Subject: Robot cleaner for hard floors and low carpet

Hello,

We make components for household appliances, with our own tool shop and assembly line, and now want a complete product: a battery robot that sweeps, vacuums and wipes in one pass, then finds its own way back to the dock. We plan 100,000 a year. The left and right sides should share as many parts as they can.

It must pass under furniture with 90 mm of clearance and turn on the spot between chair legs 420 mm apart, with the wiping gear on and soft bristles aside. It should sweep right up to the skirting board and cross 10 mm door sills. People will carry it upstairs, so it may weigh 2.5 kg at most without water. It should hold 350 ml of dust and 100 ml of water.

The ratings are fixed: 14.8 V, 33 W, 2,000 Pa of suction, and two hours on one charge at the lowest suction setting.

It must notice a touch of 5 N from straight ahead and back off, never drive down a stair, and stop its drives when lifted. We will have it tested to IEC 60335-2-2.

Emptying the dust and clearing wound-up hair must need no tools. Changing the battery may need a screwdriver.

The dock exists already. It gives 19 V and 0.6 A through two sprung pins that press up from below. They stand 85 mm apart across the robot, 52 mm behind its front edge, and work between 9 and 15 mm above the floor. Allow for 6 mm of parking error either way. The dock sends a 38 kHz infrared beacon.

Please send us your concept with the reasons behind it.

Regards,
Product development

**Design reasoning**

**What the brief comes down to**

The robot weighs about 2.15 kg with tank and pad, or 21 N. If that acts at the middle, each drive wheel carries about 8.6 N (21 × 101/124 ÷ 2). The hard cases are a 10 mm sill, a touch from ahead, a jammed motor and a full load on one wheel. I choose 0.3 m/s as working speed.

**Fitting between chair legs**

1. **Round body, 325 mm across and 80 mm high.** A square front of that width, turning between legs 420 mm apart, could reach only 133 mm ahead of the axle (√(210² − 162.5²)). The round front reaches 187 mm, which leaves room for battery, main board and caster. The axle lies 23 mm behind the centre, so the turning circle is 374 mm.

2. **Dust bin at the rear, water below it.** Water inside the bin would take dust room. Under the tray the bin offers about 11,000 mm² × 38.5 mm = 0.42 l. The flat tank deepens behind the body's skirt and holds 110 ml. Four felt wicks wet the pad, so no pump or wiring crosses a joint that the user opens.

**Getting dirt to a 150 mm mouth**

3. **One roller between the wheels, two side brushes.** The brushes stand at x ±105 mm and reach 84 mm: 189 mm outward, past the body, and inward to 21 mm from the centreline, so they sweep dirt into the mouth's track. The roller carries two rubber blades and two bristle rows.

4. **Fan ahead of the bin.** Air passes roller, bin, mesh, foam, pleated filter and fan, then crosses the bin's lid in a closed tunnel to the rear vents. The bin holds no electrics. Foam gaskets seal its ports.

**Wheels that drop and push**

5. **Motor on the arm's pivot.** A gearmotor in line with the axle would run into the roller housing, which reaches x = 93 mm beside the axle. Instead the motor lies at the pivot, 53 mm ahead of the axle, and four spur stages fill the arm. Its leads hardly move.

6. **24° of swing gives 22 mm of drop.** A spring of about 6.3 N (to be tested) gives 6.3 × 38.5/53 = 4.6 N at the wheel. That is less than the wheel carries, so the body rests on the arm's upper stop and its height stays fixed. A dropped arm trips a microswitch, which stops the drives.

7. **One gear set for four drives.** Wheels and side brushes share the pinion, three double gears, pins and bushes, at 56.6 to 1. The first double gear also serves the roller. Acetal and nylon alternate, so each mesh pairs unlike plastics.

| Drive | Needs | Has |
|---|---|---|
| Wheel, cruising | 0.1 N m | 4 W at 8,500 rpm = 4.5 mN m; × 56.6 × 0.8 = 0.20 N m |
| Wheel, 10 mm sill | 8.6 N × 34 mm × sin 45° = 0.21 N m | 0.4 N m for short peaks |
| Side brush | 0.04 N m | 1.5 W at 8,500 rpm: 0.076 N m |
| Roller, 1,200 rpm | 0.045 N m | 8 W at 9,400 rpm, 7.85 to 1: 0.055 N m |

At the wheel's peak the last gear's teeth carry 0.4/0.0144 = 28 N, about 26 MPa at the root (form factor 0.35), which acetal bears. The nylon pinion that drives it carries the same force on 13 teeth; its root, weaker when moist and warm, has yet to be worked out. Each wheel shaft runs in two sintered bushes. With all 21 N on one wheel, 11.3 mm outside the outer bush, the hollow shaft sees 21 × 11.3/42 = 5.7 MPa, little for acetal. The roller runs in a bush at its drive end and a ball bearing at the other.

**Feeling walls and stairs**

8. **Floating bumper on two sprung levers.** Sensing wheel current alone could let the robot push until the tyres slip, near 2 × 8.6 × 0.5 = 8.6 N. The levers hold the bumper forward with about 2.7 N, from springs of about 2.9 N each (to be tested). A light gate trips after about 1.5 mm of the 4 mm travel. A slanting hit moves one lever only, which tells the side.

9. **Three drop sensors.** The front one looks down 27 mm ahead of the foremost point where the caster can touch the floor, which leaves 0.09 s at 0.3 m/s. One more looks ahead of each wheel. Five obstacle sensors and two beacon receivers sit behind the dark front window.

**Power and leads**

10. **Four 18650 cells, 14.8 V and 2.6 Ah.** That is 38.5 Wh. At the lowest suction, on hard floor where roller and brushes need less torque than in the table, I allow 6 W for the fan, 4.5 for the roller, 3 for the wheels, 2 for the side brushes and 1.5 for the boards: 17 W, so 90 % of the pack lasts 2.0 h. At 33 W the full 38.5 Wh last 70 minutes.

11. **Board over the battery.** Plugs, most of them near its edge, take a lead to each unit. The battery lead has a loop so that the pack comes out before it is unplugged, and the shell's button lead has slack. All motors stalled draw about 7 A; an 8 A fuse and a 10 A plug cover that. That fuse won't blow for a jammed motor, which could overheat: wheel and roller motors therefore have their own resettable fuses, as the side brushes have. A stall test has yet to size them. The charger works without the controller.

12. **Charging plates 19 × 16 mm, 84.6 mm apart.** They lie 12 mm above the floor, in nickel-plated brass.

**How the pieces are made**

- Housings, bin, tank and most gear cases: injection-moulded ABS. At 100,000 a year steel tools suit them; they ask for even walls, mostly 1.6 to 2.2 mm, and draft of 0.6 to 1°.
- Gears, levers, latch, caster and the roller's gear cover: moulded acetal or nylon, for sliding.
- Windows and start button: moulded polycarbonate. Side brush hubs: polypropylene, moulded over the tufts.
- Tyres, blades, lip and tray seal: moulded TPE. Tyres and seal are moulded onto their carriers.
- Gaskets, prefilter, wicks and pad: die-cut.
- Caster stem: cold-headed steel. Charging plates: stamped. Springs: coiled.
- Bought: motors, blower, battery, switches, bearings, bushes, pins, screws, pleated filter.

**Order of assembly**

1. Build the gearboxes, roller unit, bin, tank and shell as groups.
2. Into the chassis: charging plates, caster, drop sensors, main switch, roller unit, side drives, wheel modules with covers and springs.
3. Sensor carrier, bumper levers, fan, ducts, main board.
4. Bin from the rear, shell from above with six screws from below, bumper from the front with its strip and seven screws, then button and top plate.
5. From below: battery, door, roller, guard, side brushes, tank.

For service, the tank comes off, the guard unclips and the roller lifts out; the caster pulls out; the battery lies behind two screws.

**Check against the brief**

- 90 mm clearance: met, 80 mm high.
- 420 mm gap: met, 374 mm.
- Skirting board: met alongside it, where the brushes reach 189 mm from the centreline against 163 mm for the bumper. Missed head-on, where they end about 9 mm behind the bumper's front. After a head-on touch the controller therefore turns the robot and runs it along the wall.
- 10 mm sills: missed by the figures without the tank, and to be tested. The caster fork has a sloping nose and the roller guard has skids, but the side brush hubs hang to 7 mm above the floor, and a wheel climbing alone needs a grip of about 1.0, twice the 0.5 assumed for flat floor. The tyres' tread is therefore 3 mm deep, so that its blocks can hook over the edge; whether they do is to be tested. Missed with the tank on: its front edge, 3 mm above the floor, catches on a narrow sill. The hubs must clear 10 mm, and the tank needs a shallow ramp in front, at some cost in wiped area; the room for both has to be worked out. Whether the wheels, then pressed down by their springs alone, can push the tank over is to be tested.
- Low carpet: missed with the tank on. The pad can't lift and would wet the pile, so either the tank needs a lift or you must tell us that it may come off for carpet. Drag and grip are to be tested.
- 2.5 kg: met, 2.15 kg by estimate.
- Dust and water: met, 0.42 l and 110 ml.
- 14.8 V: met. 33 W: budgeted at 2.2 A, to be tested.
- 2,000 Pa: the blower's rating with its mouth shut; to be tested at the roller.
- Two hours: 2.0 h by budget, with no reserve; to be tested. The wheels' 3 W is too low if they need the table's 0.1 N m each: at 0.3 m/s that takes 2.2 W at the motor shafts, or about 3.7 W from the pack at a motor efficiency of 60 %, which leaves just under two hours. If the time falls short, the pack needs cells of higher capacity.
- 5 N touch: about 2.7 N from ahead, to be tested. A fast hit still reaches the hard stop.
- Stairs, stop when lifted, IEC 60335-2-2: provided for, to be tested; against jammed motors only once the fuses are sized. No sensor looks down at the rear, so the controller lets the robot reverse only over floor that it has just crossed.
- Dock: contacts met, with over 7 mm of parking error allowed; homing to be tested.
- Emptying without tools: met, but the tank must come off before the bin.
- Hair without tools: met for roller and caster, missed for the side brushes and drive wheels, each held by a screw. Both must snap onto their shafts instead, and the wheels must be narrower, to slide off within their wells; their grip on carpet is then to be tested.
- Shared sides: partly met. Gears, motors and wheels are shared; gear cases, covers and levers are mirrored pairs. One brush gear case, turned instead of mirrored, should serve both sides; its room has to be worked out.
- Battery by screwdriver: met.

**Open points**

The model that follows doesn't yet have the higher brush hubs, the tank's ramp, the snap-on brushes and wheels or the shared brush gear case.

- Holding up its release: the fuses' stall test, sills, hair, low carpet.
- To settle before tools are ordered: shared sides, the nylon pinion's strength.

design.py (build123d, millimetres) builds the pieces and their assembly, and ends with product, the parts list, where each made piece names the folder of its shop programs. Its other words: bodies: what moves as one, the first standing still; joins: how the copies of a body hold; joints: a tree, each at 0 in the pose drawn; stops: copies that meet at the end of a range; couples: gears, screws, belts and cables; followers: pushed along until they touch; rolls: how it runs on the floor; springs: their two ends; cables: drawn only; order: each copy with the way it comes from, and how far; show: about six seconds of the product at work; along: threaded on before the wire is fixed; limbs: a latch, tab or flap that bends as part of its piece; yearly: how many are made in a year; spec: the ratings, loads, sizes and flows of such a product; drives: what moves each axis. Part 1 of 4:

FILE: design.py
"""The front is toward -y, the robot's left toward +x."""

from math import acos, asin, atan2, cos, degrees, dist, radians, sin, sqrt, tan

from build123d import *


SIDES = (1, -1)  # left, right
WALL, THIN = 2, 1.6
DRAFT, RIB_DRAFT = 1, 0.6
PLAY, PRESS, LEAD_IN = 0.2, 0.03, 0.3

# Thread-forming screws 2.2, 2.6 and 2.9: pilot, clearance hole, boss
PILOT_S, CLEAR_S, BOSS_S = 1.7, 2.5, 4.8
PILOT_M, CLEAR_M, BOSS_M = 2.05, 3, 5.4
PILOT_L, CLEAR_L, BOSS_L = 2.3, 3.3, 5.8

# Body
R_BODY, Z_TOP, Z_SKIRT, Z_UNDER = 162.5, 80, 24, 12
Z_FLOOR = Z_UNDER + WALL
LEAN, SKIN = 1.5, 2.2
R_PLATE, Z_PLATE, Z_DECK = 149, 78, 76
Z_GROOVE, R_GROOVE, R_LIP = 77.6, 154.6, 158.7
SEAM_ANGLE, SEAM_GAP = 38, 0.12  # the bin's wall begins here, from the x axis
SHELL_END = ((149, -2), (R_BODY, 1.7))
BUMPER_END = ((149, -6.5), (R_BODY, -3.7))
R_APRON, R_LEDGE = 141.6, 150  # the shell's apron, and the ledge that carries the bumper
PLATE_PEGS = [(-70, -90), (70, -90), (-90, 60), (90, 30)]
DECK_WINDOWS = [(-62, -8, -62, -12), (8, 62, -62, -12), (-82, -34, 2, 56), (34, 82, 2, 56)]
BUTTON_Y, BUTTON_W, BUTTON_L, BUTTON_STROKE = -104, 30, 23.5, 0.3
BUTTON_MARGIN, BUTTON_FLANGE = 0.3, 1.3  # room at each end of the switch's stroke
Z_BUTTON_FOOT = Z_PLATE - BUTTON_MARGIN - BUTTON_FLANGE
Z_KEYBOARD, KEYBOARD_SCREW, TACT_HIGH = 67.4, 21, 5
MAIN_SWITCH = (-152.5, 26, 40)  # middle of its panel face

# Chassis
R_NOSE, R_FLANGE, Z_FLANGE, Y_STEP = 139, 150.4, 26, 4
Z_RIM = Z_FLANGE + WALL
R_SLOPE, REAR_SLOPE = 128, 3  # behind the bumper the underside rises outward from here
GUIDE_BEARING, GUIDE_W = 29, 18.4  # two recesses between ribs in the nose
TOWERS = [(s * x, y) for x, y in ((58.7, -88), (122.3, -28.2), (113.5, 76.5)) for s in SIDES]
TOWER_BORE, Z_TOWER = 7.5, 64
DOOR_X, DOOR_Y0, DOOR_Y1, DOOR_R = 52, -81.3, -23, 6
DOOR_Y = (DOOR_Y0 + DOOR_Y1) / 2
DOOR_SCREWS = [(s * 44.3, DOOR_Y) for s in SIDES]
BAY_AT, BAY_X, BAY_Y, Z_BAY, LEAD_NICHE = DOOR_Y - 4, 36.8, 19.8, 54.4, (-28, 10, -25.6)
CONTACT_X, CONTACT_Y, CONTACT_W, CONTACT_L = 42.3, -111.5, 19, 16
CONTACT_T, CONTACT_TAB, CONTACT_FOLD = 0.4, 5, 3
CASTER_Y, SOCKET_D, Z_SOCKET, Z_STEM_BOSS = -107, 48, 39, 47
CASTER_TRAIL, CASTER_D, CASTER_W = 6, 25, 20
STEM_D, STEM_ENDS, STEM_COLLAR, AXLE_D, AXLE_L = 4, (-10.5, 18.8), (7, 1.5), 3, 32  # the stem's lengths count from the top of its collar
STEM_GROOVE, Z_BEAD, BEAD_D, FINGER_W = (3.2, 15.3, 17.2), 55.3, 3.3, 3
R_DROP, DROP_BEARINGS, Z_DROP = 139.7, (-75.4, 0, 75.4), 15.5  # bearings count from straight ahead
HOOK_SLOT = (101.6, 105.4, 54, 65)

# Bumper
BUMPER_TRAVEL, BUMPER_SKEW, Z_BUMPER, R_BUMPER_IN = 4, 1.1, 24.4, 146
BAND_R, BAND_TOP, BAND_END, BAND_SLANT = 164, 35, -17, 18
WINDOW_Z, WINDOW_HIGH, WINDOW_ARC = 51.5, 28.6, 79
R_STRIP_SCREW, STRIP_BEARINGS = 157.3, (-85.5, -57.5, -29, 0, 29, 57.5, 85.5)
R_PEG, PEG_BEARINGS, PEG_D = 145.8, (-85, -20, 20, 85), 3.8
LEVER_PIVOT, LEVER_TIP_X, LEVER_TIP_R, Z_LEVER, LEVER_T = (24, -139.5), 58, 3, 30, 2.4
LEVER_PEG, LEVER_POST, Z_LEVER_SPRING, GATE_AT = (31, -125), (58, -125), 35.5, (27.8, -116)
PEG_NOSE, PEG_FLAT, Z_PEG_NOSE = 2.3, 1.25, Z_LEVER_SPRING + 0.5  # the first two from the axis of the lever's peg
EYE_BEARINGS, R_EYE, Z_CARRIER = (-75.4, -36, 0, 36, 75.4), 140.4, 58  # obstacle sensors
R_CARRIER_SCREW, CARRIER_BEARINGS, CARRIER_SCAR = 144.3, (-66, -28.5, 28.5, 66), (11.2, -148.6)
EYE_L, EYE_W, EYE_T, EYE_PITCH, BAFFLE_L = 21.4, 8.4, 1.2, 6.6, 13.4
R_SHADE, SHADE_W, BEACON_W = 155.4, 4.8, 10  # the shades between emitter and receiver; the board that sees the dock
Z_BEACON = Z_CARRIER - EYE_W - BEACON_W / 2

# Gears: module, teeth of the pinion, teeth of the wheel, face of the wheel
STAGES = [(0.5, 14, 42, 2.5), (0.6, 13, 36, 2.5), (0.7, 13, 32, 3), (0.8, 13, 36, 3.8)]
SHIFT, BACKLASH, GEAR_GAP = 0.3, 0.12, 0.3
CENTRES = [m * (a + b) / 2 for m, a, b, _ in STAGES]
PLANES = [THIN + GEAR_GAP + sum(s[3] + GEAR_GAP for s in STAGES[:k]) for k in range(len(STAGES))]
CASE_W, CASE_SPLIT, PINION_W, PINION_PRESS, WEB_T = 16.5, 11, 4, 0.04, 1.6
PIN_D, PIN_L, Z_PINS, PIN_ROOM = 2, 12, (0.25, 1.2, 4.8), 0.7  # the room over each pin takes the longest that ISO 2338 allows
SHAFT_D, SHAFT_FLATS, BUSH_D, BUSH_L = 8, 6, 11, 3  # sintered bush, diameters to ISO 2795
BUSH_LIP, Z_OUTER_BUSH = 0.8, CASE_W - THIN - 0.15

# Wheels
WHEEL_X, WHEEL_Y, WHEEL_D, TYRE_W, HUB_D = 123.5, 23, 68, 17, 56
WHEEL_Z = WHEEL_D / 2
TREAD_BLOCKS, TREAD_DEEP = 16, 3
PIVOT_Y, PIVOT_Z, ARM_X, ARM_SWING = -30, 29, 96, 24
WELL_X0, WELL_X1, WELL_X2, WELL_Y0, WELL_Y1, WELL_Y2 = 95.4, 109.5, 133.4, -14.5, 41.3, 58.4
ROOM_X0, ROOM_X1, ROOM_X2, ROOM_Y0, ROOM_Y1 = 95.2, 113.4, 133.7, -45.4, 42.5
HOOD_WALL, Z_HOOD, Z_ARCH = 1.7, 58, 69.6
HOOD_SCREWS = [(119.5, -41), (101, 49.5)]
CASE_SCREWS = [(-33, 45), (8, 50), (-12, 26.1)]  # y, z
SLEEVE_D, SLEEVE_L, CRADLE_X, TRUNNION_D, HORN_W, HORN_T = 28, 11, 85.5, 8, 8, 2.2
SPRING_X, SPRING_Z, ANCHOR_Y, FINGER = 108.1, 67.5, 40, (-28, 64.3)
DROP_SWITCH, SWITCH_T = (98.3, -11.88), 5.8  # middle of its front face

# Side brushes
BRUSH_X, BRUSH_Y, BRUSH_R, BRUSH_ARMS, BRUSH_DROOP, BRUSH_POSE = 105, -71, 85, 3, 12, 6
HUB_R, ARM_R, DISH_R, Z_DISH, Z_BRUSH_SEAT, Z_HUB_FOOT = 13, 29, 31, 17.5, 12.8, 7.1
Z_SIDE_CASE = Z_RIM + PLAY + CASE_W  # its top face
SIDE_EARS, SIDE_LUGS = [(-44.5, -8), (-4, 32), (16, -14)], [(-24.5, 29.3), (-32.4, -19.2)]

# Roller
ROLLER_X, ROLLER_Y, ROLLER_Z, ROLLER_R, BRISTLE_R = 5, 39, 19, 19, 19.5
CORE_L, CORE_D, CORE_BORE, VEE, Z_ROOT = 145, 20, 15.6, 4.4, 10.2
CAP_D, CAP_T, SQUARE = 26, 1.8, 4.8
GUARD_X0, GUARD_X1, GUARD_Y0, BIN_Y = -79, 93, 15.5, 71
MOUTH_X0, MOUTH_X1, MOUTH_Y0, MOUTH_Y1 = -69.8, 79.8, 19, 59.8
LIP_SCREWS, LIP_T, Z_LIP = [(x, 63.9) for x in (-64, -21, 25, 74)], 1.2, 15.2
GUARD_HOOKS, GUARD_HOOK_W, GUARD_TONGUES, HOOK_Y = (-43.5, 48), 12, (-52, 58), 66.3
TUNNEL_R, Z_SHELF, BULKHEAD_Y, THROAT_X, Z_THROAT = 20.3, 24, 68.5, 29, 44
HOUSING_SCREWS = [(-22, 11), (70, 11), (-97, 65), (97, 65)]
DRIVE_X, DRIVE_W, DRIVE_TEETH, DRIVE_SHAFT = -79, 12.8, 34, 10
DRIVE_EARS = [(12.5, 19.2), (61, 30.5)]  # y, z
BLOCK_X, BLOCK_L, BLOCK_W, ROLLER_PIN_IN = 80.3, 6.7, 12, 8
BIN_SWITCH = (76, 70.3)

# Fan and duct
FAN_Y, Z_FAN, FAN_HIGH, FAN_INLET = 8, 42, 17, 24
FAN_EARS = [(31, -13, 40), (-31, -13, 40), (-37, 29, 48)]  # x, y, top of the post
FAN_SEAT, SPIGOT_D, SPIGOT_L = 8.4, 5.1, 5.4
DUCT_X, DUCT_END, Z_DUCT, DUCT_HIGH, DUCT_SCREWS = 23, 68.2, 61, 13.5, [(s * 27.4, 55) for s in SIDES]
FAN_MOUTH, FAN_WALL = (38, 13, 31.3), 1.3  # x of the blower's outlet, and its two sides from the blower's axis
EXHAUST_X, EXHAUST_END, EXHAUST, Z_EXHAUST, EXHAUST_SCREWS = 79.3, 67.9, (10.2, 42.9, 72.3), 59.3, [(45, 44.5), (61, 44.5)]  # its mouth as half width, bottom, top

# Bin
BIN_X, R_BIN, BIN_CHAMFER, Z_TUB, BIN_WALL = 102, 143, (9, 8), 54, 1.8
Z_LID, Z_BIN_WALL, BIN_PULL, BIN_OVERRUN = 73, 72.3, 130, 0.2
GRIP_X, GRIP_Y, Z_GRIP = 29.5, 129, 20
HINGE_Y, HINGE_X, HINGE_LEG, HEEL_R, LID_SWING, WING_Y = 67, 60, 3.3, 10, 100, 80
RAIL_END, RAIL_RAMP, CATCH_Y, CATCH_W, CATCH_SWING = 117, 5, 146, 8, 6
INLET, OUTLET = (28, 27, 43), (21, 62.7, 72.3)  # half width, bottom, top
FILTER_X, FILTER_Y0, FILTER_Y1, FILTER_HIGH, FOAM_T, MESH_T = 58, 82, 123, 10, 3, 0.3
LATCH_X, LATCH_Y, LATCH_STROKE, Z_LATCH_SEAT = 22.5, 153, 2.3, 63
LATCH_WELL_END = LATCH_Y + 4
VENT_FIRST, VENT_STEP, VENT_COLUMNS, VENT_Z, VENT_PITCH, VENT_ROWS = 50, 2, 14, 33, 4, 9

# Tank and pad
R_TANK, TANK_Y, PAD_Y, PAD_T, PAD_SQUEEZE = 175, 60.3, 57, 3, 0.5
Z_TANK_SEAM, Z_TANK_ROOF, Z_TANK_TOP, TANK_WALL = 4.8, 11.3, 18, 1.5
REAR_HOOK_Y, PLUG_Y, BAFFLE_Y = 142.8, 165.5, 97  # 110 ml lie behind the baffle
HOOK_X, HOOK_AT, HOOK_T, HOOK_W, BARB, HOOK_SWING = HOOK_SLOT[1] - PLAY, sum(HOOK_SLOT[2:]) / 2, 1.2, 6, 0.9, 5.5
WICKS, WICK_D = [(x, 106) for x in (-66, -22, 22, 66)], 12
TAPES, TAPE_L, TAPE_W = [(-92, 84), (0, 84), (92, 84), (0, 160)], 40, 12

# Main board
Z_BOARD, BOARD_T = 59, 1.6
BOARD_CORNERS = [(70, -27), (70, -79), (51, -79), (51, -117), (40, -128)]
BOARD_SCREWS = [(s * x, y) for x, y in ((45, -32), (15, -120)) for s in SIDES]
PH, XH, VH, SOCKET_HIGH, Z_LOOM = 2, 2.5, 3.96, 6, 73.4  # pitches of the JST PH, XH and VH sockets
SOCKETS = {  # x, y, direction of the row, pitch
    "battery": (-17.5, -32.5, 0, VH), "main switch": (-28, -32, 180, PH), "roller": (-36.1, -32, 0, XH), "fan": (30, -32, 0, PH), "bin switch": (65, -41, 90, PH),
    "plates": (46, -99, 90, PH), "button": (0, -85, 0, PH), "front eye": (5.2, -123.5, 0, PH), "front drop": (-5.2, -123.5, 0, PH), "beacon": (-46.2, -100, 90, PH),
    **{f"{side} {name}": (s * x, y, angle, PH) for s, side in zip(SIDES, ("left", "right")) for name, x, y, angle in (
        ("wheel", 58, -32, 0), ("lift switch", 65, -48.5, 90), ("brush", 65, -56, 90), ("side eye", 65, -64.2, 90), ("drop", 65, -73.4, 90), ("eye", 46, -110, 90))},
}
EYE_WIRES, KEYBOARD_WIRES = 7.9, 8


# ---------------------------------------------------------------- sketches and features

def polar(r, angle, about=(0, 0)):
    return about[0] + r * cos(radians(angle)), about[1] + r * sin(radians(angle))


def ahead(r, bearing):
    """A point at radius r, so many degrees to the left of straight ahead."""
    return polar(r, bearing - 90)


def heading(a, b):
    return degrees(atan2(b[1] - a[1], b[0] - a[0]))


def outline(*corners):
    """A sketch through corners (x, y) or (x, y, radius)."""
    ends, edges = [], []
    for k, corner in enumerate(corners):
        at, r = Vector(*corner[:2]), corner[2] if len(corner) > 2 else 0
        a, b = ((Vector(*corners[(k + step) % len(corners)][:2]) - at).normalized() for step in (-1, 1))
        half = radians(a.get_angle(b)) / 2
        ends.append((at + a * (r / tan(half)), at + (a + b).normalized() * (r / sin(half) - r), at + b * (r / tan(half))) if r else (at, None, at))
    for (start, middle, end), following in zip(ends, ends[1:] + ends[:1]):
        if middle is not None:
            edges.append(Edge.make_three_point_arc(start, middle, end))
        if (following[0] - end).length > 1e-6:
            edges.append(Edge.make_line(end, following[0]))
    return Face(Wire(edges))


def belt(*circles, grow=0):
    """A sketch drawn round circles (x, y, r), counter-clockwise; a negative r is a hollow bend."""
    circles, spans, edges = [(x, y, r + grow) for x, y, r in circles], [], []
    pairs = list(zip(circles, circles[1:] + circles[:1]))
    for a, b in pairs:
        spans.append(heading(a, b) - degrees(acos(max(-1, min(1, (a[2] - b[2]) / dist(a[:2], b[:2]))))))
    for k, (a, b) in enumerate(pairs):
        sweep = (spans[k] - spans[k - 1]) % 360 - (360 if a[2] < 0 else 0)
        edges.append(Edge.make_three_point_arc(*(polar(a[2], spans[k - 1] + f * sweep, a) for f in (0, 0.5, 1))))
        if dist(polar(a[2], spans[k], a), polar(b[2], spans[k], b)) > 1e-5:
            edges.append(Edge.make_line(polar(a[2], spans[k], a), polar(b[2], spans[k], b)))
    return Face(Wire(edges))


def rect(x0, x1, y0, y1, r=0):
    return outline((x0, y0, r), (x1, y0, r), (x1, y1, r), (x0, y1, r))


def box_at(x, y, w, l, r=0):
    return rect(x - w / 2, x + w / 2, y - l / 2, y + l / 2, r)


def disc(x, y, d):
    return Face(Wire.make_circle(d / 2, Plane((x, y, 0))))


def discs(points, d):
    return [disc(p[0], p[1], d) for p in points]


def bar(a, b, width):
    return belt((*a, width / 2), (*b, width / 2))


def radial(bearing, r0, r1, t0, t1, r=0):
    """A rectangle from radius r0 to r1 and from t0 to t1 across, at that bearing."""
    return rect(t0, t1, -r1, -r0, r).rotate(Axis.Z, bearing)


def both(*faces):
    """The sketches and their mirror images on the right side."""
    return [*faces, *(face.mirror(Plane.YZ) for face in faces)]


def symmetric(*corners):
    """A sketch from the corners of its left half."""
    return outline(*corners, *((-c[0], *c[1:]) for c in corners[::-1]))


def prism(face, z0, z1, draft=0, on=Plane.XY):
    """The sketch, true to size at z0, extruded to z1; it narrows by the draft on the way."""
    solid = Solid.extrude(face.translate((0, 0, z0)), (0, 0, z1 - z0))
    if draft:
        walls = [f for f in solid.faces() if abs(f.normal_at().Z) < 0.5]
        solid = solid.draft(walls, Plane((0, 0, z0), z_dir=(0, 0, z1 - z0)), draft)
    return solid if on is Plane.XY else solid.moved(on.location)


def pad(faces, z0, z1, draft=0, on=Plane.XY, mode=Mode.ADD):
    """Extrudes one sketch or several into the part that is being built."""
    add([prism(face, z0, z1, draft, on) for face in (faces if isinstance(faces, list) else [faces])], mode=mode)


def pocket(faces, z0, z1, draft=0, on=Plane.XY):
    pad(faces, z0, z1, draft, on, Mode.SUBTRACT)


def pilots(points, d, z0, z1, on=Plane.XY):
    """Cored holes for thread-forming screws, from their mouth at z0."""
    pocket(discs(points, d + 0.05), z0, z1, RIB_DRAFT, on)


def spun(*profile, start=0, arc=360, at=(0, 0)):
    """A profile of (radius, z) or (radius, z, fillet) revolved about an upright axis."""
    section = outline(*profile).moved(Plane.XZ.location).rotate(Axis.Z, start)
    return Solid.revolve(section, arc, Axis.Z).translate((at[0], at[1], 0))


def turn(*profile, start=0, arc=360, at=((0, 0),), mode=Mode.ADD):
    add([spun(*profile, start=start, arc=arc, at=point) for point in at], mode=mode)


def lead_in(points, d, z, way, size=LEAD_IN):
    """Chamfers the mouths of holes at height z; way is 1 where they open upward, -1 where downward."""
    turn((0, z - way * (size + 0.2)), (d / 2 - 0.2, z - way * (size + 0.2)), (d / 2 + size, z), (0, z), at=points, mode=Mode.SUBTRACT)


def teeth(module, count, shift=0):
    """Involute spur teeth of 20 degrees; the first points along x."""
    pitch, angle = module * count / 2, radians(20)
    base, tip, root = pitch * cos(angle), pitch + module * (1 + shift), pitch - module * (1.25 - shift)
    half = lambda r: 90 / count + degrees((shift * module * tan(angle) - BACKLASH / 4) / pitch + tan(angle) - angle - tan(a := acos(min(1, base / r))) + a)
    low, edges = max(root, base), []
    flank = (low, low + 0.4 * (tip - low), tip)
    for k in range(count):
        mid, step = 360 * k / count, 360 / count
        up = [polar(r, mid - half(r)) for r in flank]
        down = [polar(r, mid + half(r)) for r in flank[::-1]]
        edges += [Edge.make_three_point_arc(*up), Edge.make_line(up[-1], down[0]), Edge.make_three_point_arc(*down)]
        edges.append(Edge.make_three_point_arc(down[-1], polar(root, mid + step / 2), polar(low, mid + step - half(low))))
    return Face(Wire(edges))


def mirrored(part):
    with BuildPart() as p:
        add(part)
        mirror(about=Plane.YZ, mode=Mode.REPLACE)
    return p.part


FRONT = Plane((0, 0, 0), x_dir=(1, 0, 0), z_dir=(0, -1, 0))  # sketch in x and z; its depth is -y
SIDE = Plane.YZ  # sketch in y and z; its depth is x


# ---------------------------------------------------------------- shell, top plate, button

def wall_r(z, inset=0):
    """Radius of the side wall, which leans in toward the top."""
    return R_BODY - (z - Z_SKIRT) * tan(radians(LEAN)) - inset


def rim_top(z):
    """The outer face from height z up the wall, over the lip and down into the groove."""
    return [(wall_r(z), z), (wall_r(Z_TOP), Z_TOP, 0.8), (R_LIP, Z_TOP, 1.5), (R_GROOVE, Z_GROOVE, 6)]


def rim_under(z):
    """The inner face from under the groove to the wall, and down to height z."""
    return [(R_GROOVE + 0.6, Z_GROOVE - WALL, 3), (wall_r(Z_GROOVE, SKIN), Z_GROOVE, 0.6), (wall_r(z, SKIN), z)]


def on_line(line, x):
    (x0, y0), (x1, y1) = line
    return x, y0 + (y1 - y0) * (x - x0) / (x1 - x0)


def wing_plan(back=0):
    """What lies between the bumper's gap and the bin's seam, on the left."""
    front = [(x, on_line(SHELL_END, x)[1] + back) for x in (120, 260)]
    return outline(*front, polar(330, SEAM_ANGLE - SEAM_GAP), polar(120, SEAM_ANGLE - SEAM_GAP))


def bumper_plan():
    return symmetric((260, -260), on_line(BUMPER_END, 260), on_line(BUMPER_END, 120))


def button_plan(grow=0):
    """A pillow shape: four shallow arcs with round corners."""
    x, y, r = BUTTON_W / 2, BUTTON_L / 2, 6
    cx, cy = x - r - 0.4, y - r - 0.5
    flank_x = (cy ** 2 + (x - cx) ** 2 - r ** 2) / (2 * (x - cx - r))
    flank_y = (cx ** 2 + (y - cy) ** 2 - r ** 2) / (2 * (y - cy - r))
    return belt((x - flank_x, 0, flank_x), (cx, cy, r), (0, y - flank_y, flank_y), (-cx, cy, r),
                (flank_x - x, 0, flank_x), (-cx, -cy, r), (0, flank_y - y, flank_y), (cx, -cy, r), grow=grow)


KEYBOARD_SCREWS = [(s * KEYBOARD_SCREW, BUTTON_Y) for s in SIDES]


def make_top_plate():
    with BuildPart() as p:
        with BuildSketch(Plane.XY.offset(Z_PLATE)):
            Circle(R_PLATE)
        extrude(amount=Z_TOP - Z_PLATE)
        fillet(p.edges().sort_by(Axis.Z)[-1], 0.5)
        pocket(button_plan(PLAY).translate((0, BUTTON_Y)), Z_PLATE, Z_TOP)
        pad(discs(PLATE_PEGS, 2.4), Z_PLATE, Z_DECK + PLAY)
    return p.part


def switch_opening():
    return prism(box_at(*MAIN_SWITCH[1:], 19.4, 14.4, 2.7), -R_BODY - 22, -R_BODY + 8, 2, SIDE)


def make_upper_shell():
    with BuildPart() as p:
        # side walls with the dished rim, closed toward the bumper by a return
        turn(*rim_top(Z_SKIRT), (R_PLATE - 3, Z_GROOVE), (R_PLATE - 3, Z_GROOVE - WALL), *rim_under(Z_SKIRT), start=-20, arc=220)
        pad(both(outline(*[(x, on_line(SHELL_END, x)[1] + dy) for x, dy in ((151, -1), (160.9, -1), (160.9, 2.6), (151, 2.6))])), Z_GROOVE - 0.8, Z_RIM + PLAY, RIB_DRAFT)
        add(Compound([prism(face, Z_TOP + 1, Z_SKIRT - 1, RIB_DRAFT) for face in both(wing_plan())]), mode=Mode.INTERSECT)
        # deck, with the apron and the bumper's ledge in front
        pad(disc(0, 0, 2 * R_APRON), Z_DECK, Z_PLATE)
        turn((R_APRON - 1, Z_DECK), (R_PLATE - 0.4, Z_DECK), (R_PLATE - 0.4, Z_PLATE), (R_APRON - 1, Z_PLATE), start=-0.5, arc=181)
        turn((R_APRON - 2.1, Z_DECK), (R_LEDGE, Z_DECK), (R_LEDGE, Z_DECK - 1.8), (R_APRON, Z_DECK - 1.8), (R_APRON - 0.3, Z_CARRIER + PLAY), (R_APRON - 1.8, Z_CARRIER + PLAY), start=182, arc=176)
        pocket([rect(*w, 8) for w in DECK_WINDOWS] + discs(PLATE_PEGS, 2.8), Z_DECK, Z_PLATE)
        pocket(both(rect(4.5, 11, 138.4, 143)), Z_DECK, Z_PLATE)
        # bosses that the chassis towers are screwed to
        pad(discs(TOWERS, BOSS_L + 0.4), Z_DECK, Z_TOWER, DRAFT)
        pilots(TOWERS, PILOT_L, Z_TOWER, Z_DECK)
        # the button's well and the bosses of its board
        pad(button_plan(3.6).translate((0, BUTTON_Y)), Z_DECK, Z_DECK - THIN)
        pocket(button_plan(2).translate((0, BUTTON_Y)), Z_PLATE, Z_BUTTON_FOOT - BUTTON_STROKE - BUTTON_MARGIN)
        pocket(button_plan(-1).translate((0, BUTTON_Y)), Z_DECK - 2, Z_PLATE)
        pad(discs(KEYBOARD_SCREWS, BOSS_S + 0.2), Z_DECK, Z_KEYBOARD + BOARD_T, DRAFT)
        pilots(KEYBOARD_SCREWS, PILOT_S, Z_KEYBOARD + BOARD_T, Z_DECK)
        # opening for the main switch, and the rib that keeps it in its fork
        x, y, z = MAIN_SWITCH
        pad(rect(x - 6.1, x + 2.4, y - 0.9, y + 0.9), Z_DECK + 1, z + 5.35, RIB_DRAFT)
        pad(rect(x - 6.1, x - 1.5, y - 0.9, y + 0.9), Z_DECK + 1, Z_PLATE)
        add(switch_opening(), mode=Mode.SUBTRACT)
    return p.part


def make_start_button():
    with BuildPart() as p:
        pad(button_plan(), Z_PLATE - BUTTON_MARGIN, Z_TOP)
        fillet(p.edges().group_by(Axis.Z)[-1], 0.6)
        pad(button_plan(1.4), Z_BUTTON_FOOT, Z_PLATE - BUTTON_MARGIN)
        pocket(button_plan(-1.5), Z_BUTTON_FOOT, Z_TOP - 1.5)
        pad(disc(0, 0, 3), Z_TOP - 1.5, Z_KEYBOARD + BOARD_T + TACT_HIGH, DRAFT)
    return p.part


# ---------------------------------------------------------------- bumper

def window_band(half, outer, inner, bevel):
    """The window's round-ended band between two depths into the wall; its edge leans in by the bevel."""
    r = wall_r(WINDOW_Z)
    z0, z1 = WINDOW_Z - half, WINDOW_Z + half
    band = spun((r - outer, z0), (r - inner, z0 + bevel), (r - inner, z1 - bevel), (r - outer, z1), start=-90 - WINDOW_ARC, arc=2 * WINDOW_ARC)
    cone = outline((r - outer, 0), (r - inner, 0), (r - inner, half - bevel), (r - outer, half))
    ends = [Solid.revolve(cone.moved(Plane.XZ.location), -180 * s, Axis.X).rotate(Axis.Z, s * WINDOW_ARC - 90).translate((0, 0, WINDOW_Z)) for s in SIDES]
    return band.fuse(*ends)


def wall_layer(outer, inner):
    z0, z1 = WINDOW_Z - 16, WINDOW_Z + 16
    return spun((wall_r(z0, outer), z0), (wall_r(z1, outer), z1), (wall_r(z1, inner), z1), (wall_r(z0, inner), z0), start=180, arc=180)


def window_seat(grow=0, proud=0, deep=WALL):
    """The window's room: a thin rim in a rebate, and a thick middle in the opening."""
    rim = window_band(WINDOW_HIGH / 2 + 0.4 + grow, -2, 4, 1.2) & wall_layer(-proud, SKIN / 2)
    middle = window_band(WINDOW_HIGH / 2 - 2.3 + grow, -2, 4, 1.2) & wall_layer(0.5, deep)
    return rim.fuse(middle)


STRIP_SCREWS = [ahead(R_STRIP_SCREW, b) for b in STRIP_BEARINGS]
PEGS = [ahead(R_PEG, b) for b in PEG_BEARINGS]
BOSS_TOPS, CEILING = [(150, Z_BUMPER + 6.4), (R_BODY - 1.5, Z_BUMPER + 8.4)], [(R_BUMPER_IN, Z_DECK + 0.3), (wall_r(Z_DECK, SKIN), Z_DECK - 0.1)]


def make_bumper():
    with BuildPart() as p:
        # screw bosses
        pad([radial(b, R_STRIP_SCREW - BOSS_S / 2 - 0.1, R_BODY + 1, -BOSS_S / 2 - 0.1, BOSS_S / 2 + 0.1, BOSS_S / 2) for b in STRIP_BEARINGS], Z_BUMPER + 10, Z_BUMPER, RIB_DRAFT)
        turn((150, Z_BUMPER), (R_BODY - 1.5, Z_BUMPER), *BOSS_TOPS[::-1], mode=Mode.INTERSECT)
        # wall and rim, which is hollow except over the bosses
        turn(*rim_top(Z_BUMPER), (R_BUMPER_IN, Z_GROOVE), *CEILING, (wall_r(Z_BUMPER, SKIN), Z_BUMPER), start=175, arc=190)
        for a, b in zip(STRIP_BEARINGS, STRIP_BEARINGS[1:]):
            turn((R_GROOVE + 0.8, Z_DECK - 1), (R_GROOVE + 1, Z_DECK + 0.3), (R_LIP - 1, Z_GROOVE + 0.2), (wall_r(Z_GROOVE, SKIN + 0.3), Z_GROOVE + 0.2), (wall_r(Z_DECK, SKIN + 0.2), Z_DECK - 1),
                 start=a - 88.5, arc=b - a - 3, mode=Mode.SUBTRACT)
        pad(bumper_plan(), Z_TOP + 1, Z_SKIRT - 1, RIB_DRAFT, mode=Mode.INTERSECT)
        # rubbing band, with slanting ends
        band = spun((R_BODY - 1, Z_BUMPER), (BAND_R + 0.1, Z_BUMPER), (BAND_R - 0.1, BAND_TOP - 1.8, 1.5), (R_BODY - 1, BAND_TOP + 0.6), start=180, arc=180)
        add(band & prism(rect(-200, 200, -200, BAND_END), Z_BUMPER, BAND_TOP + 1, BAND_SLANT))
        add(window_seat(0.1, 1, SKIN + 0.5), mode=Mode.SUBTRACT)
        pilots(STRIP_SCREWS, PILOT_S, Z_BUMPER, Z_BUMPER + 6.2)
    return p.part


def make_bumper_window():
    with BuildPart() as p:
        add(window_seat())
    return p.part


STRIP_OUTER = [(163, Z_BUMPER), (163, 23.4), (155.2, 21.2, 1), (153.6, 17.2, 2), (146, 13.6), (143.4, 13.4)]
STRIP_INNER = [(143.4, 15.2), (145.6, 15.4), (152.1, 18.5), (153.7, 22.6), (159, Z_BUMPER)]


def make_bumper_strip():
    with BuildPart() as p:
        turn(*STRIP_OUTER, *STRIP_INNER, start=175, arc=190)
        pad(symmetric((200, -200), on_line(BUMPER_END, 200), on_line(BUMPER_END, 120)), Z_UNDER, Z_RIM, mode=Mode.INTERSECT)
        pad(discs(STRIP_SCREWS, 6.4), Z_BUMPER, Z_BUMPER - 1.8)
        # notches for the drop sensors, the front one under a hood, and for the side brushes
        add(prism(radial(0, 140, 153.3, -16.6, 16.6, 6.3), 19, 14.4, 3) & spun((144, 13), (156, 13), (156, 20), (152.6, 18), (145.8, 14.6), (144, 14.6), start=180, arc=180))
        pad(both(radial(5.5, 143.7, 146.2, -4, 9, 1)), 14, 12.9, 3)
        pocket([radial(0, 140, 151.3, -14.6, 14.6, 4.5)] + both(radial(DROP_BEARINGS[-1], 135, 150.4, -18.6, 16.2, 4.5)), Z_UNDER, Z_SKIRT)
        # a raised flat with a tongue faces each recess of the nose
        for s in SIDES:
            turn((143.6, 14), (143.6, 12.9), (146.1, 13.05), (151.5, 15.6), (151.2, 16.6), (145.8, 14), start=s * GUIDE_BEARING - 95.3, arc=10.6)
        pad(both(radial(GUIDE_BEARING, 142.6, 144.5, -4.8, 4.8, 0.5)), 14.3, 12.8)
        pocket(both(disc(BRUSH_X, BRUSH_Y - BUMPER_TRAVEL / 2, 52)), Z_UNDER, Z_SKIRT)
        pocket(discs(STRIP_SCREWS, 4.6), Z_SKIRT - 5, Z_BUMPER - 1.2)
        pocket(discs(STRIP_SCREWS, CLEAR_S), Z_SKIRT - 5, Z_BUMPER)
        # pegs that run in the chassis slots and keep the bumper captive
        pad(discs(PEGS, PEG_D + 0.25), 15, Z_RIM - PLAY, RIB_DRAFT)
        # their ribs take side knocks, and bear under the flange when the robot is lifted by its bumper
        over_strip = spun((140, 14.6), (145.7, 14.6), (152.8, 17.9), (152.8, Z_RIM), (140, Z_RIM), start=180, arc=180)
        for b, reach in zip(PEG_BEARINGS[2:], (4.5, 7.3)):
            for rib in both(radial(b, R_PEG, R_PEG + 5, -0.7, 0.7), radial(b, R_PEG - 0.7, R_PEG + 0.7, -reach, 4.5)):
                add(prism(rib, 15, Z_FLANGE - 0.3, RIB_DRAFT) & over_strip)
    return p.part


def lever_tip():
    reach = wall_r(Z_LEVER + LEVER_T, SKIN) - LEVER_TIP_R
    return LEVER_TIP_X, -sqrt(reach ** 2 - LEVER_TIP_X ** 2)


def nose_window(into_peg=0):
    """Steel rises through the left lever to form the nose of its peg."""
    x, y = LEVER_PEG
    return rect(x - PEG_NOSE - 0.5, x - PEG_FLAT + into_peg, y - 1.1, y + 1.1)


def make_left_bumper_lever():
    """Pushes the bumper forward; after 1.5 mm of a hit, the vane cuts the light gate under the main board."""
    vane = (GATE_AT[0] + 2.9, GATE_AT[1])
    with BuildPart() as p:
        pad([belt((*LEVER_PIVOT, 4.6), (*lever_tip(), LEVER_TIP_R)), belt((*LEVER_PIVOT, 4.4), (*LEVER_PEG, 3.2), (*vane, 2.7))], Z_LEVER, Z_LEVER + LEVER_T)
        pad(disc(*LEVER_PIVOT, 8.6), Z_LEVER + LEVER_T, Z_LEVER + 5)
        # a nose keeps the spring's hook on its peg
        pad(disc(*LEVER_PEG, 3), Z_LEVER + LEVER_T, Z_PEG_NOSE + 1, RIB_DRAFT)
        pad(box_at(LEVER_PEG[0] - PEG_NOSE / 2, LEVER_PEG[1], PEG_NOSE, 1.4), Z_PEG_NOSE, Z_PEG_NOSE + 1)
        pocket(nose_window(), Z_LEVER, Z_PEG_NOSE)
        pad(box_at(*vane, 4.6, 1.8), Z_LEVER + LEVER_T, Z_BOARD - 4.5, RIB_DRAFT)
        pocket(disc(*LEVER_PIVOT, BOSS_M + 0.25), Z_LEVER, Z_LEVER + 5)
    return p.part


def make_right_bumper_lever():
    return mirrored(make_left_bumper_lever())


CARRIER_SCREWS = [ahead(R_CARRIER_SCREW, b) for b in CARRIER_BEARINGS]


def boss_way():
    """The room that the bumper's middle screw boss takes under the front shade."""
    return prism(outline((-R_FLANGE - 0.1, Z_RIM), (-R_FLANGE - 0.25, 33), (-R_SHADE - 1, 38.6), (-R_SHADE - 1, Z_RIM)), -SHADE_W, SHADE_W, on=SIDE)


def make_sensor_carrier():
    """The black wall behind the window; its cheeks hold the obstacle sensors and the beacon board, and keep the drop sensors down."""
    foot = Z_RIM + 1.7
    with BuildPart() as p:
        turn((R_FLANGE - 2.2, Z_RIM), (R_FLANGE, Z_RIM), (R_FLANGE - 0.35, Z_CARRIER), (R_FLANGE - 1.85, Z_CARRIER), start=181.5, arc=177)
        for b in EYE_BEARINGS:
            pocket(radial(b, 140, 160, -8.5, 8.5), Z_CARRIER, Z_CARRIER - 9.5 if b else Z_BEACON - 3.5, 3)
        pocket([radial(s * 17.5, 140, 160, -20.5, 20.5) for s in SIDES], Z_CARRIER, foot, DRAFT)
        pad([radial(b, R_EYE - 2, R_FLANGE - 1, s * 9.6, s * 12.8) for b in EYE_BEARINGS for s in SIDES], Z_RIM, Z_CARRIER, RIB_DRAFT)
        pocket([radial(b, R_EYE - 0.15, R_EYE + EYE_T + 0.15, -EYE_L / 2 - 0.2, EYE_L / 2 + 0.2) for b in EYE_BEARINGS if b], Z_CARRIER, Z_CARRIER - EYE_W, RIB_DRAFT)
        pocket(radial(0, R_EYE - 0.28, R_EYE + EYE_T + 0.28, -EYE_L / 2 - 0.35, EYE_L / 2 + 0.35), Z_CARRIER, Z_BEACON - BEACON_W / 2, RIB_DRAFT)
        # shades part emitter and receiver, and their wide heads stop what the window mirrors
        shade = symmetric((SHADE_W / 2, -R_SHADE), (SHADE_W / 2, 1.8 - R_SHADE), (0.9, 1.8 - R_SHADE), (0.9, -R_EYE - EYE_T - PLAY))
        pad([shade.rotate(Axis.Z, b) for b in EYE_BEARINGS], Z_RIM, Z_CARRIER, RIB_DRAFT)
        add(boss_way(), mode=Mode.SUBTRACT)
        pad([radial(b, R_CARRIER_SCREW - 3.4, R_FLANGE - 0.5, -3.4, 3.4, 2) for b in CARRIER_BEARINGS], Z_RIM, foot)
        pocket(discs(CARRIER_SCREWS, CLEAR_M), Z_RIM, foot)
    return p.part


def make_drop_sensor_window():
    """A cup that passes infrared; the baffle's tongue parts its floor, and the sensor board closes it."""
    with BuildPart() as p:
        pad(box_at(0, 0, EYE_L + 2.8, EYE_W + 2.8, 4.1), Z_RIM, Z_DROP + 1.8, RIB_DRAFT)
        pad(box_at(0, 0, 21, 8.6, 3.8), Z_DROP + 1.8, Z_DROP)
        pocket(box_at(0, 0, EYE_L + 0.4, EYE_W + 0.4, 2.9), Z_RIM, Z_RIM - EYE_T)
        pocket(box_at(0, 0, 18.8, 6.6, 2.4), Z_RIM - EYE_T, Z_DROP + 1.2, RIB_DRAFT)
        pocket(both(rect(6, 9.5, -3.4, 3.4, 0.6)), Z_RIM - EYE_T, Z_RIM - EYE_T - 1.5)
        pocket(box_at(0, 0, 1.4, 6), Z_DROP, Z_DROP + 1.2)
    return p.part


Z_BAFFLE = Z_RIM - EYE_T - 0.1


def make_drop_sensor_baffle():
    """Black, with a tunnel each for emitter and receiver; only the tongue between them shows."""
    with BuildPart() as p:
        pad(box_at(0, 0, BAFFLE_L, 6.4, 1.2), Z_BAFFLE, Z_DROP + 1.2, RIB_DRAFT)
        pad(box_at(0, 0, 1.2, 5.8), Z_DROP + 1.2, Z_DROP)
        pocket(both(box_at(EYE_PITCH / 2, 0, 4.4, 4.2, 0.6)), Z_BAFFLE, Z_DROP + 1.2, RIB_DRAFT)
        pocket(both(box_at(EYE_PITCH / 2, 0, 2.6, 4.5)), Z_BAFFLE, Z_BAFFLE - 0.5)  # room for the solder
    return p.part


# ---------------------------------------------------------------- chassis

BRUSHES = [(s * BRUSH_X, BRUSH_Y) for s in SIDES]
SIDE_SCREWS = [(s * (BRUSH_X + x), BRUSH_Y - y) for s in SIDES for x, y in SIDE_EARS]
Z_SIDE_EAR = Z_SIDE_CASE - CASE_SPLIT - THIN


def dishes(inset=0):
    """The hollows that the side brushes turn in."""
    z, r = Z_UNDER + inset - 1, DISH_R + 0.7 * inset
    return [spun((0, z), (r + 3, z), (r + 3, z + 0.85), (r - 0.2, z + 1.2, 4), (r - 5.5, Z_DISH + inset, 6), (0, Z_DISH + inset), at=at) for at in BRUSHES]


def chassis_body(inset=0, top=Z_RIM):
    """The tub's outer body, or with an inset the room in it: narrow under the bumper, with a skirt at the rear."""
    z = Z_UNDER + inset
    with BuildPart() as p:
        turn((0, z), (150 - inset / 2, z, 1), (157.5 - 0.8 * inset, 22.5 + 0.6 * inset), (160 - inset, Z_SKIRT + 0.4 * inset), (160 - 0.95 * inset, top), (0, top), start=-90)
        pad(rect(-200, 200, Y_STEP + inset, 200), top, z, DRAFT, mode=Mode.INTERSECT)
        turn((0, z), (R_NOSE - 2 - inset / 2, z, 1.5), (R_NOSE - inset, 15 + inset / 2), (R_NOSE + 0.3 - inset, top), (0, top), start=90)
        turn((R_SLOPE - 4, z - 4 * tan(radians(REAR_SLOPE))), (R_BODY, z - 1), (R_BODY, z + (R_BODY - R_SLOPE) * tan(radians(REAR_SLOPE))), arc=180, mode=Mode.SUBTRACT)
        add(dishes(inset), mode=Mode.SUBTRACT)
        pad(discs(BRUSHES, 37.4 - 2 * inset), top, Z_DISH + inset, DRAFT)
    return p.part


def well_plan(grow=0):
    """The room of the left wheel and its gear case, at the height of the pivot."""
    g = grow
    return outline((ROOM_X0 - g, ROOM_Y0 - g), (ROOM_X1 + g, ROOM_Y0 - g), (ROOM_X1 + g, WELL_Y0 - 0.5 - g), (ROOM_X2 + g, WELL_Y0 - 0.5 - g),
                   (ROOM_X2 + g, WELL_Y2 + 0.5 + g), (WELL_X1 - 0.3 - g, WELL_Y2 + 0.5 + g), (WELL_X1 - 0.3 - g, ROOM_Y1 + g), (ROOM_X0 - g, ROOM_Y1 + g))


def pivot_bores():
    """The left wheel arm's sleeve and its greased trunnion lie in these: half in the chassis, half in the wheel cover."""
    return [prism(disc(PIVOT_Y, PIVOT_Z, SLEEVE_D + 0.3), ROOM_X0 - 3, ROOM_X0 + 1, on=SIDE), prism(disc(PIVOT_Y, PIVOT_Z, TRUNNION_D + PLAY), ROOM_X1 - 1, ROOM_X1 + 2.4, on=SIDE)]


def bay_plan(grow=0):
    """The battery's room, with a niche behind it for the slack of its lead."""
    (x0, x1, y2), x, y0, y1, r = LEAD_NICHE, BAY_X + grow, BAY_AT - BAY_Y - grow, BAY_AT + BAY_Y + grow, 2.5 + grow
    return outline((-x, y0, r), (x, y0, r), (x, y1, r), (x1 + grow, y1), (x1 + grow, y2 + grow, r - 1), (x0 - grow, y2 + grow, r - 1), (x0 - grow, y1), (-x, y1, r))


def rear_opening():
    """Roller guard, bin, and the sector that the bin's wall takes."""
    x, (cx, cy), r = BIN_X + 0.6, BIN_CHAMFER, R_BIN - 0.3
    corner, seam = (x, sqrt(r ** 2 - x ** 2)), polar(r, SEAM_ANGLE - SEAM_GAP)
    left = [(x - cx, BIN_Y - 0.5), (x, BIN_Y - 0.5 + cy), corner, seam, polar(220, SEAM_ANGLE - SEAM_GAP), (170, 200)]
    return outline((GUARD_X1, GUARD_Y0), (GUARD_X1, BIN_Y - 0.5), *left, *((-u, v) for u, v in left[::-1]), (GUARD_X0, BIN_Y - 0.5), (GUARD_X0, GUARD_Y0))


def fan_post(x, y, z, foot):
    """Its spigot goes through a grommet, so that the screw clamps on plastic and squeezes the rubber by a set amount."""
    pad(disc(x, y, SPIGOT_D), z + SPIGOT_L, foot, -RIB_DRAFT)
    pad([box_at(x, y, FAN_SEAT, 1.1), box_at(x, y, 1.1, FAN_SEAT)], z, foot, -RIB_DRAFT)
    pilots([(x, y)], PILOT_M, z + SPIGOT_L, z + SPIGOT_L - 12)

def make_chassis():
    drop = lambda l, w, r: [radial(b, R_DROP - w / 2, R_DROP + w / 2, -l / 2, l / 2, r) for b in DROP_BEARINGS]
    contacts = [(s * CONTACT_X, CONTACT_Y) for s in SIDES]
    hood_screws = [(s * x, y) for s in SIDES for x, y in HOOD_SCREWS]
    pivots, posts = ([(s * x, y) for s in SIDES] for x, y in (LEVER_PIVOT, LEVER_POST))
    within = chassis_body(WALL / 2).fuse(prism(disc(0, 0, 2 * R_BODY), Z_FLANGE + 1, Z_TOP))
    with BuildPart() as p:
        # tub, and the flange behind the bumper
        add(chassis_body())
        turn((R_NOSE - 4, Z_FLANGE), (R_FLANGE, Z_FLANGE), (R_FLANGE, Z_RIM), (R_NOSE - 4, Z_RIM), start=178, arc=184)
        add(chassis_body(WALL, Z_RIM + 1), mode=Mode.SUBTRACT)
        pocket(rear_opening(), Z_UNDER, Z_RIM)
        # two recesses in the nose, each between two ribs
        pocket(both(radial(GUIDE_BEARING, R_NOSE - 0.55, R_NOSE + 2, -GUIDE_W / 2, GUIDE_W / 2)), Z_UNDER, Z_FLANGE, RIB_DRAFT)
        pad(both(*(radial(GUIDE_BEARING, R_NOSE - 1.2, R_NOSE + 3, s * (GUIDE_W / 2 - 0.4), s * (GUIDE_W / 2 + 1.1)) for s in SIDES)), Z_FLANGE, 16, RIB_DRAFT)
        # wheel wells, with the lower halves of the pivot bearings
        add([prism(face, Z_FLOOR, PIVOT_Z, RIB_DRAFT).cut(*dishes(1)) for face in both(well_plan(HOOD_WALL + 0.15))])
        add([prism(face, PIVOT_Z, Z_FLOOR, RIB_DRAFT).cut(*dishes(WALL)) for face in both(well_plan())], mode=Mode.SUBTRACT)
        pocket(both(outline((WELL_X0, WELL_Y0), (WELL_X2, WELL_Y0), (WELL_X2, WELL_Y2), (WELL_X1, WELL_Y2), (WELL_X1, WELL_Y1), (WELL_X0, WELL_Y1))), Z_UNDER, Z_FLOOR)
        # the wheel's load presses the far end of each sleeve into a greased cradle
        add([prism(face, Z_FLOOR, PIVOT_Z, RIB_DRAFT).cut(*dishes(1)) for face in both(box_at(CRADLE_X + 1.2, PIVOT_Y, 2.4, SLEEVE_D + 4))])
        cradle = prism(disc(PIVOT_Y, PIVOT_Z, SLEEVE_D), CRADLE_X - 1, CRADLE_X + 3, on=SIDE)
        add([bore for left in (*pivot_bores(), cradle) for bore in (left, left.mirror(Plane.YZ))], mode=Mode.SUBTRACT)
        # battery bay, the door's recess and its finger dimples
        pad(rect(-DOOR_X - WALL, DOOR_X + WALL, DOOR_Y0 - WALL, DOOR_Y1 + WALL, DOOR_R + WALL), Z_FLOOR, Z_FLOOR + WALL)
        pad(bay_plan(WALL), Z_FLOOR, Z_BAY + WALL, DRAFT)
        dimples = [(s * DOOR_X, DOOR_Y) for s in SIDES]
        turn((0, Z_FLOOR), (12, Z_FLOOR), (5, Z_FLOOR + WALL), (0, Z_FLOOR + WALL), at=dimples)
        turn((0, Z_UNDER), (11.5, Z_UNDER), (5, Z_FLOOR - 0.1, 12), (0, Z_FLOOR - 0.1), at=dimples, mode=Mode.SUBTRACT)
        pocket(rect(-DOOR_X - PLAY, DOOR_X + PLAY, DOOR_Y0 - PLAY, DOOR_Y1 + PLAY, DOOR_R + PLAY), Z_UNDER, Z_FLOOR)
        pocket(bay_plan(), Z_FLOOR, Z_BAY, DRAFT)
        # the battery's socket hangs from the main board through the bay's roof, and is reached by the door
        pocket(box_at(SOCKETS["battery"][0], SOCKETS["battery"][1], 15, 11.6, 0.5), Z_BAY, Z_BAY + WALL)
        # caster socket
        pad(disc(0, CASTER_Y, SOCKET_D + 2 * WALL), Z_FLOOR, Z_SOCKET + 0.5 + WALL, DRAFT)
        pad(disc(0, CASTER_Y, 8.4), Z_SOCKET + WALL, Z_STEM_BOSS, DRAFT)
        pocket(disc(0, CASTER_Y, SOCKET_D), Z_UNDER, Z_SOCKET + 0.5, DRAFT)
        pad(disc(0, CASTER_Y, 8), Z_SOCKET, Z_SOCKET + 1)
        # two fingers snap into the stem's groove, so that the caster pulls out for cleaning
        bore, top = STEM_D / 2 + 0.1, Z_BEAD + 1.6
        add(prism(disc(0, CASTER_Y, STEM_D + 2.8), Z_STEM_BOSS, top, RIB_DRAFT) & prism(box_at(0, CASTER_Y, 10, FINGER_W), Z_STEM_BOSS, top, RIB_DRAFT))
        turn((0, Z_SOCKET), (bore + LEAD_IN, Z_SOCKET), (bore, Z_SOCKET + LEAD_IN), (bore, Z_BEAD - 0.8), (BEAD_D / 2, Z_BEAD), (bore + 0.1, Z_BEAD + 0.6), (bore + 0.15, top), (0, top),
             at=[(0, CASTER_Y)], mode=Mode.SUBTRACT)
        # plinths of the charging plates, each in a shallow bay
        pad(both(outline((26.5, -97.5, 4), (58.5, -97.5, 4), (58.5, -123.5), (26.5, -134))), Z_FLOOR, Z_FLOOR + 1)
        pocket(both(outline((27.5, -98.5, 3), (57.5, -98.5, 3), (57.5, -135), (27.5, -142))), Z_UNDER, Z_UNDER + 1, 30)
        pad([box_at(*c, CONTACT_W + 6, CONTACT_L + 6, 1.5) for c in contacts], Z_UNDER + 1, Z_UNDER, 30)
        pocket([box_at(*c, CONTACT_W + 0.4, CONTACT_L + 0.4, 0.5) for c in contacts], Z_UNDER, Z_UNDER + CONTACT_T)
        pocket([box_at(x + s * (CONTACT_W / 2 - 0.4), y, 1.2, CONTACT_TAB + 0.4) for x, y in contacts for s in SIDES], Z_UNDER, Z_FLOOR + 1)
        # drop sensor pockets
        pad([radial(b, R_DROP - 7.8, R_DROP - 3.4, -14.2, 14.2, 1.5) for b in DROP_BEARINGS], Z_FLOOR - 1, Z_DROP + 1.5)
        pad(drop(28, 14.6, 5.8), Z_RIM, Z_DROP, RIB_DRAFT)
        pocket([radial(b, R_DROP - 6.4, R_DROP + 14, -12.8, 12.8, 4) for b in DROP_BEARINGS], Z_UNDER, Z_DROP, 15)
        pocket(drop(EYE_L + 3.2, EYE_W + 3.2, 4.3), Z_RIM, Z_DROP + 1.8, RIB_DRAFT)
        pocket(drop(21.4, 9, 4), Z_DROP, Z_DROP + 1.8)
        # side brushes: hair guard with its wedge below, pilot for the gear case above
        wedge = outline((13.9, -1.5), (20.5, -4.5), (20.5, 4.5), (13.9, 1.5)).rotate(Axis.Z, 58).translate((BRUSH_X, BRUSH_Y))
        pad(both(wedge), Z_DISH + 0.5, Z_DISH - 2.6, 8)
        turn((14.8, Z_DISH + 1), (15, Z_DISH - 2), (16.4, Z_DISH - 2), (16.6, Z_DISH + 1), at=BRUSHES)
        turn((7.2, Z_DISH + WALL), (9, Z_DISH + WALL), (8.85, Z_RIM), (7.35, Z_RIM), at=BRUSHES)
        pocket(discs(BRUSHES, SHAFT_D + 1), Z_DISH, Z_DISH + WALL)
        # towers for the shell's screws
        pad(discs(TOWERS, TOWER_BORE + 3.6), Z_FLOOR, Z_TOWER, RIB_DRAFT)
        pocket(discs(TOWERS, TOWER_BORE), Z_UNDER, Z_TOWER - WALL, RIB_DRAFT)
        pocket(discs(TOWERS, CLEAR_L), Z_TOWER - WALL, Z_TOWER)
        turn((3, Z_TOWER), (4.9, Z_TOWER), (4.85, Z_TOWER + 1.5), (3.8, Z_TOWER + 1.5), at=TOWERS)  # funnels find the shell's bosses
        # rails that reach under the bin's middle, with ramps and its forward stops
        z = Z_TUB - BIN_WALL
        ramp = prism(outline((RAIL_END - RAIL_RAMP - 1, z + 1), (RAIL_END + 1, z - RAIL_RAMP - 1), (RAIL_END + 1, z + 1)), -R_BODY, R_BODY, on=SIDE)
        add([prism(face, Z_FLOOR, z, RIB_DRAFT).cut(ramp, prism(rear_opening(), Z_UNDER, Z_FLANGE)) for face in both(rect(BIN_X + 1, BIN_X + 3.8, WING_Y - 4, RAIL_END))])
        pad(both(rect(BIN_X + 1.5, BIN_X + 3, WING_Y - 3.5, WING_Y - BIN_OVERRUN)), Z_TUB - BIN_WALL, Z_TUB + 1)
        # openings for the tank's hooks, the roller's gear case and the bumper's pegs
        pocket(both(rect(*HOOK_SLOT)) + [rect(DRIVE_X - DRIVE_W - 0.4, DRIVE_X, 25.6, 53.4)], Z_UNDER, Z_FLOOR)
        # the springs seat the front pegs in their flared slots; the rear pegs lie in wide notches, so that a slanting hit swings the bumper about the far front peg
        (x0, y0), (x1, y1) = PEGS[2:]
        sway = (y1 - y0) * sin(radians(BUMPER_SKEW))
        pocket(both(belt((x0, y0 + 0.15, PEG_D / 2 + PLAY), (x0, y0 + BUMPER_TRAVEL, PEG_D / 2 + 1)),
                    rect(x1 - sway - PEG_D / 2 - PLAY, R_FLANGE + 5, y1 - PEG_D / 2 - 2, y1 + PEG_D / 2 + BUMPER_TRAVEL + 0.5, 1.5)), Z_FLANGE, Z_RIM)
        # the bumper's bosses stop on these noses: the middle one in a hit from ahead, an outer one in a slanting hit
        swung = polar(dist(PEGS[1], STRIP_SCREWS[-2]), heading(PEGS[1], STRIP_SCREWS[-2]) + BUMPER_SKEW, PEGS[1])
        pad([radial(0, R_FLANGE - 1, R_STRIP_SCREW - BUMPER_TRAVEL - BOSS_S / 2 - 0.04, -4, 4),
             *both(radial(STRIP_BEARINGS[-2], R_FLANGE - 1, dist((0, 0), swung) - BOSS_S / 2 - 0.07, -2, 6))], Z_FLANGE, Z_RIM)
        # room for the gate scar under the sensor carrier
        pocket(box_at(*CARRIER_SCAR, 4, 4.4, 0.5), Z_RIM, Z_RIM - 0.6)
        # fork for the main switch
        x, y, z = MAIN_SWITCH
        fork = outline((x, y - 10), (x + 11, y - 10), (x + 11, y - 8.2), (x + 2.4, y - 8.2), (x + 2.4, y + 8.2), (x + 11, y + 8.2), (x + 11, y + 10), (x, y + 10))
        add(prism(fork, Z_FLOOR - 0.5, z + 5, RIB_DRAFT) & within)
        pocket(rect(x - 1, x + 3, y - 6.8, y + 6.8), z + 5, z - 4.2, RIB_DRAFT)
        # bosses
        pad(discs(DOOR_SCREWS, BOSS_M), Z_FLOOR + WALL, Z_FLOOR + 8, DRAFT)
        add([prism(face, Z_FLOOR, PIVOT_Z, RIB_DRAFT).cut(*dishes(1)) for face in discs(hood_screws, BOSS_M + 0.3)])
        pad(discs(HOUSING_SCREWS, BOSS_M + 0.2), Z_FLOOR, Z_SHELF, RIB_DRAFT)
        pad(discs(SIDE_SCREWS[1::3], BOSS_L + 0.2), Z_FLANGE, Z_FLANGE - 3, DRAFT)
        for k, (foot, floor) in enumerate(((Z_FLOOR, Z_FLOOR + 1), (Z_FLANGE, Z_FLANGE - 1.5), (Z_DISH + 1, Z_DISH + 2))):
            pad(discs(SIDE_SCREWS[k::3], BOSS_L + 0.2), foot, Z_SIDE_EAR, RIB_DRAFT)
            pilots(SIDE_SCREWS[k::3], PILOT_L, Z_SIDE_EAR, floor)
        for ear in FAN_EARS[:2]:
            fan_post(*ear, Z_FLOOR)
        pad(discs(BOARD_SCREWS[:2], 7.4), Z_FLOOR + WALL, Z_BOARD, RIB_DRAFT)
        pocket(discs(BOARD_SCREWS[:2], 4.4), Z_FLOOR, Z_BOARD - 8, RIB_DRAFT)
        pad(discs(BOARD_SCREWS[2:], BOSS_M + 0.3), Z_SOCKET + WALL, Z_BOARD, RIB_DRAFT)
        pad(discs(CARRIER_SCREWS, BOSS_M), Z_FLANGE, Z_FLANGE - 5, DRAFT)
        pad(discs(pivots, 8), Z_FLANGE, Z_LEVER)
        pad(discs(pivots, BOSS_M), Z_LEVER, Z_LEVER + 5.3, RIB_DRAFT)
        add([prism(face, Z_FLOOR - 0.5, Z_LEVER_SPRING - 2.3, RIB_DRAFT) & within for face in discs(posts, 4.6)])
        pad(discs(posts, 3), Z_LEVER_SPRING - 2.3, Z_LEVER_SPRING + 4, RIB_DRAFT)
        for points, z0, z1 in ((DOOR_SCREWS, Z_FLOOR, Z_FLOOR + 8), (hood_screws, PIVOT_Z, Z_FLOOR + 4), (HOUSING_SCREWS, Z_SHELF, Z_FLOOR),
                               (BOARD_SCREWS[:2], Z_BOARD, Z_BOARD - 9), (BOARD_SCREWS[2:], Z_BOARD, Z_SOCKET + 3), (CARRIER_SCREWS, Z_RIM, Z_FLANGE - 5), (pivots, Z_LEVER + 5.3, Z_FLANGE + 1.2)):
            pilots(points, PILOT_M, z0, z1)
    return p.part


def make_battery_door():
    with BuildPart() as p:
        pad(rect(-DOOR_X, DOOR_X, DOOR_Y0, DOOR_Y1, DOOR_R), Z_UNDER, Z_FLOOR)
        # frame for the rating label, and a rim that finds the bay
        pocket(box_at(0, DOOR_Y, 74, 41, 0.5), Z_UNDER, Z_UNDER + 0.25)
        pocket(box_at(0, DOOR_Y, 62, 29, 0.5), Z_UNDER, Z_UNDER + 0.5)
        pad(box_at(0, BAY_AT, 2 * BAY_X - 0.6, 2 * BAY_Y - 0.6, 2.7), Z_FLOOR, Z_FLOOR + 1.5)
        pocket(box_at(0, BAY_AT, 2 * BAY_X - 3, 2 * BAY_Y - 3, 1.5), Z_FLOOR, Z_FLOOR + 1.5)
        pocket(discs(DOOR_SCREWS, 5.8), Z_UNDER, Z_UNDER + 0.8)
        pocket(discs(DOOR_SCREWS, CLEAR_M), Z_UNDER, Z_FLOOR)
    return p.part


def charging_plate(tab):
    """A brass plate with two tabs; tab is the section of the left one."""
    t = CONTACT_T
    with BuildPart() as p:
        pad(symmetric(*tab), -CONTACT_TAB / 2, CONTACT_TAB / 2, on=FRONT)
        pad(box_at(0, 0, CONTACT_W - 5 * t, CONTACT_L, 0.5), 0, t)
    return p.part


def make_charging_plate():
    """Its tabs go up through the chassis and are bent over; one takes the wire."""
    t, x, z = CONTACT_T, CONTACT_W / 2, Z_FLOOR + 1 - Z_UNDER
    return charging_plate([(x, 0, 2 * t), (x, z, t), (x + CONTACT_FOLD, z), (x + CONTACT_FOLD, z + t), (x - t, z + t, 2 * t), (x - t, t, t)])


# ---------------------------------------------------------------- caster

Z_CASTER = CASTER_D / 2
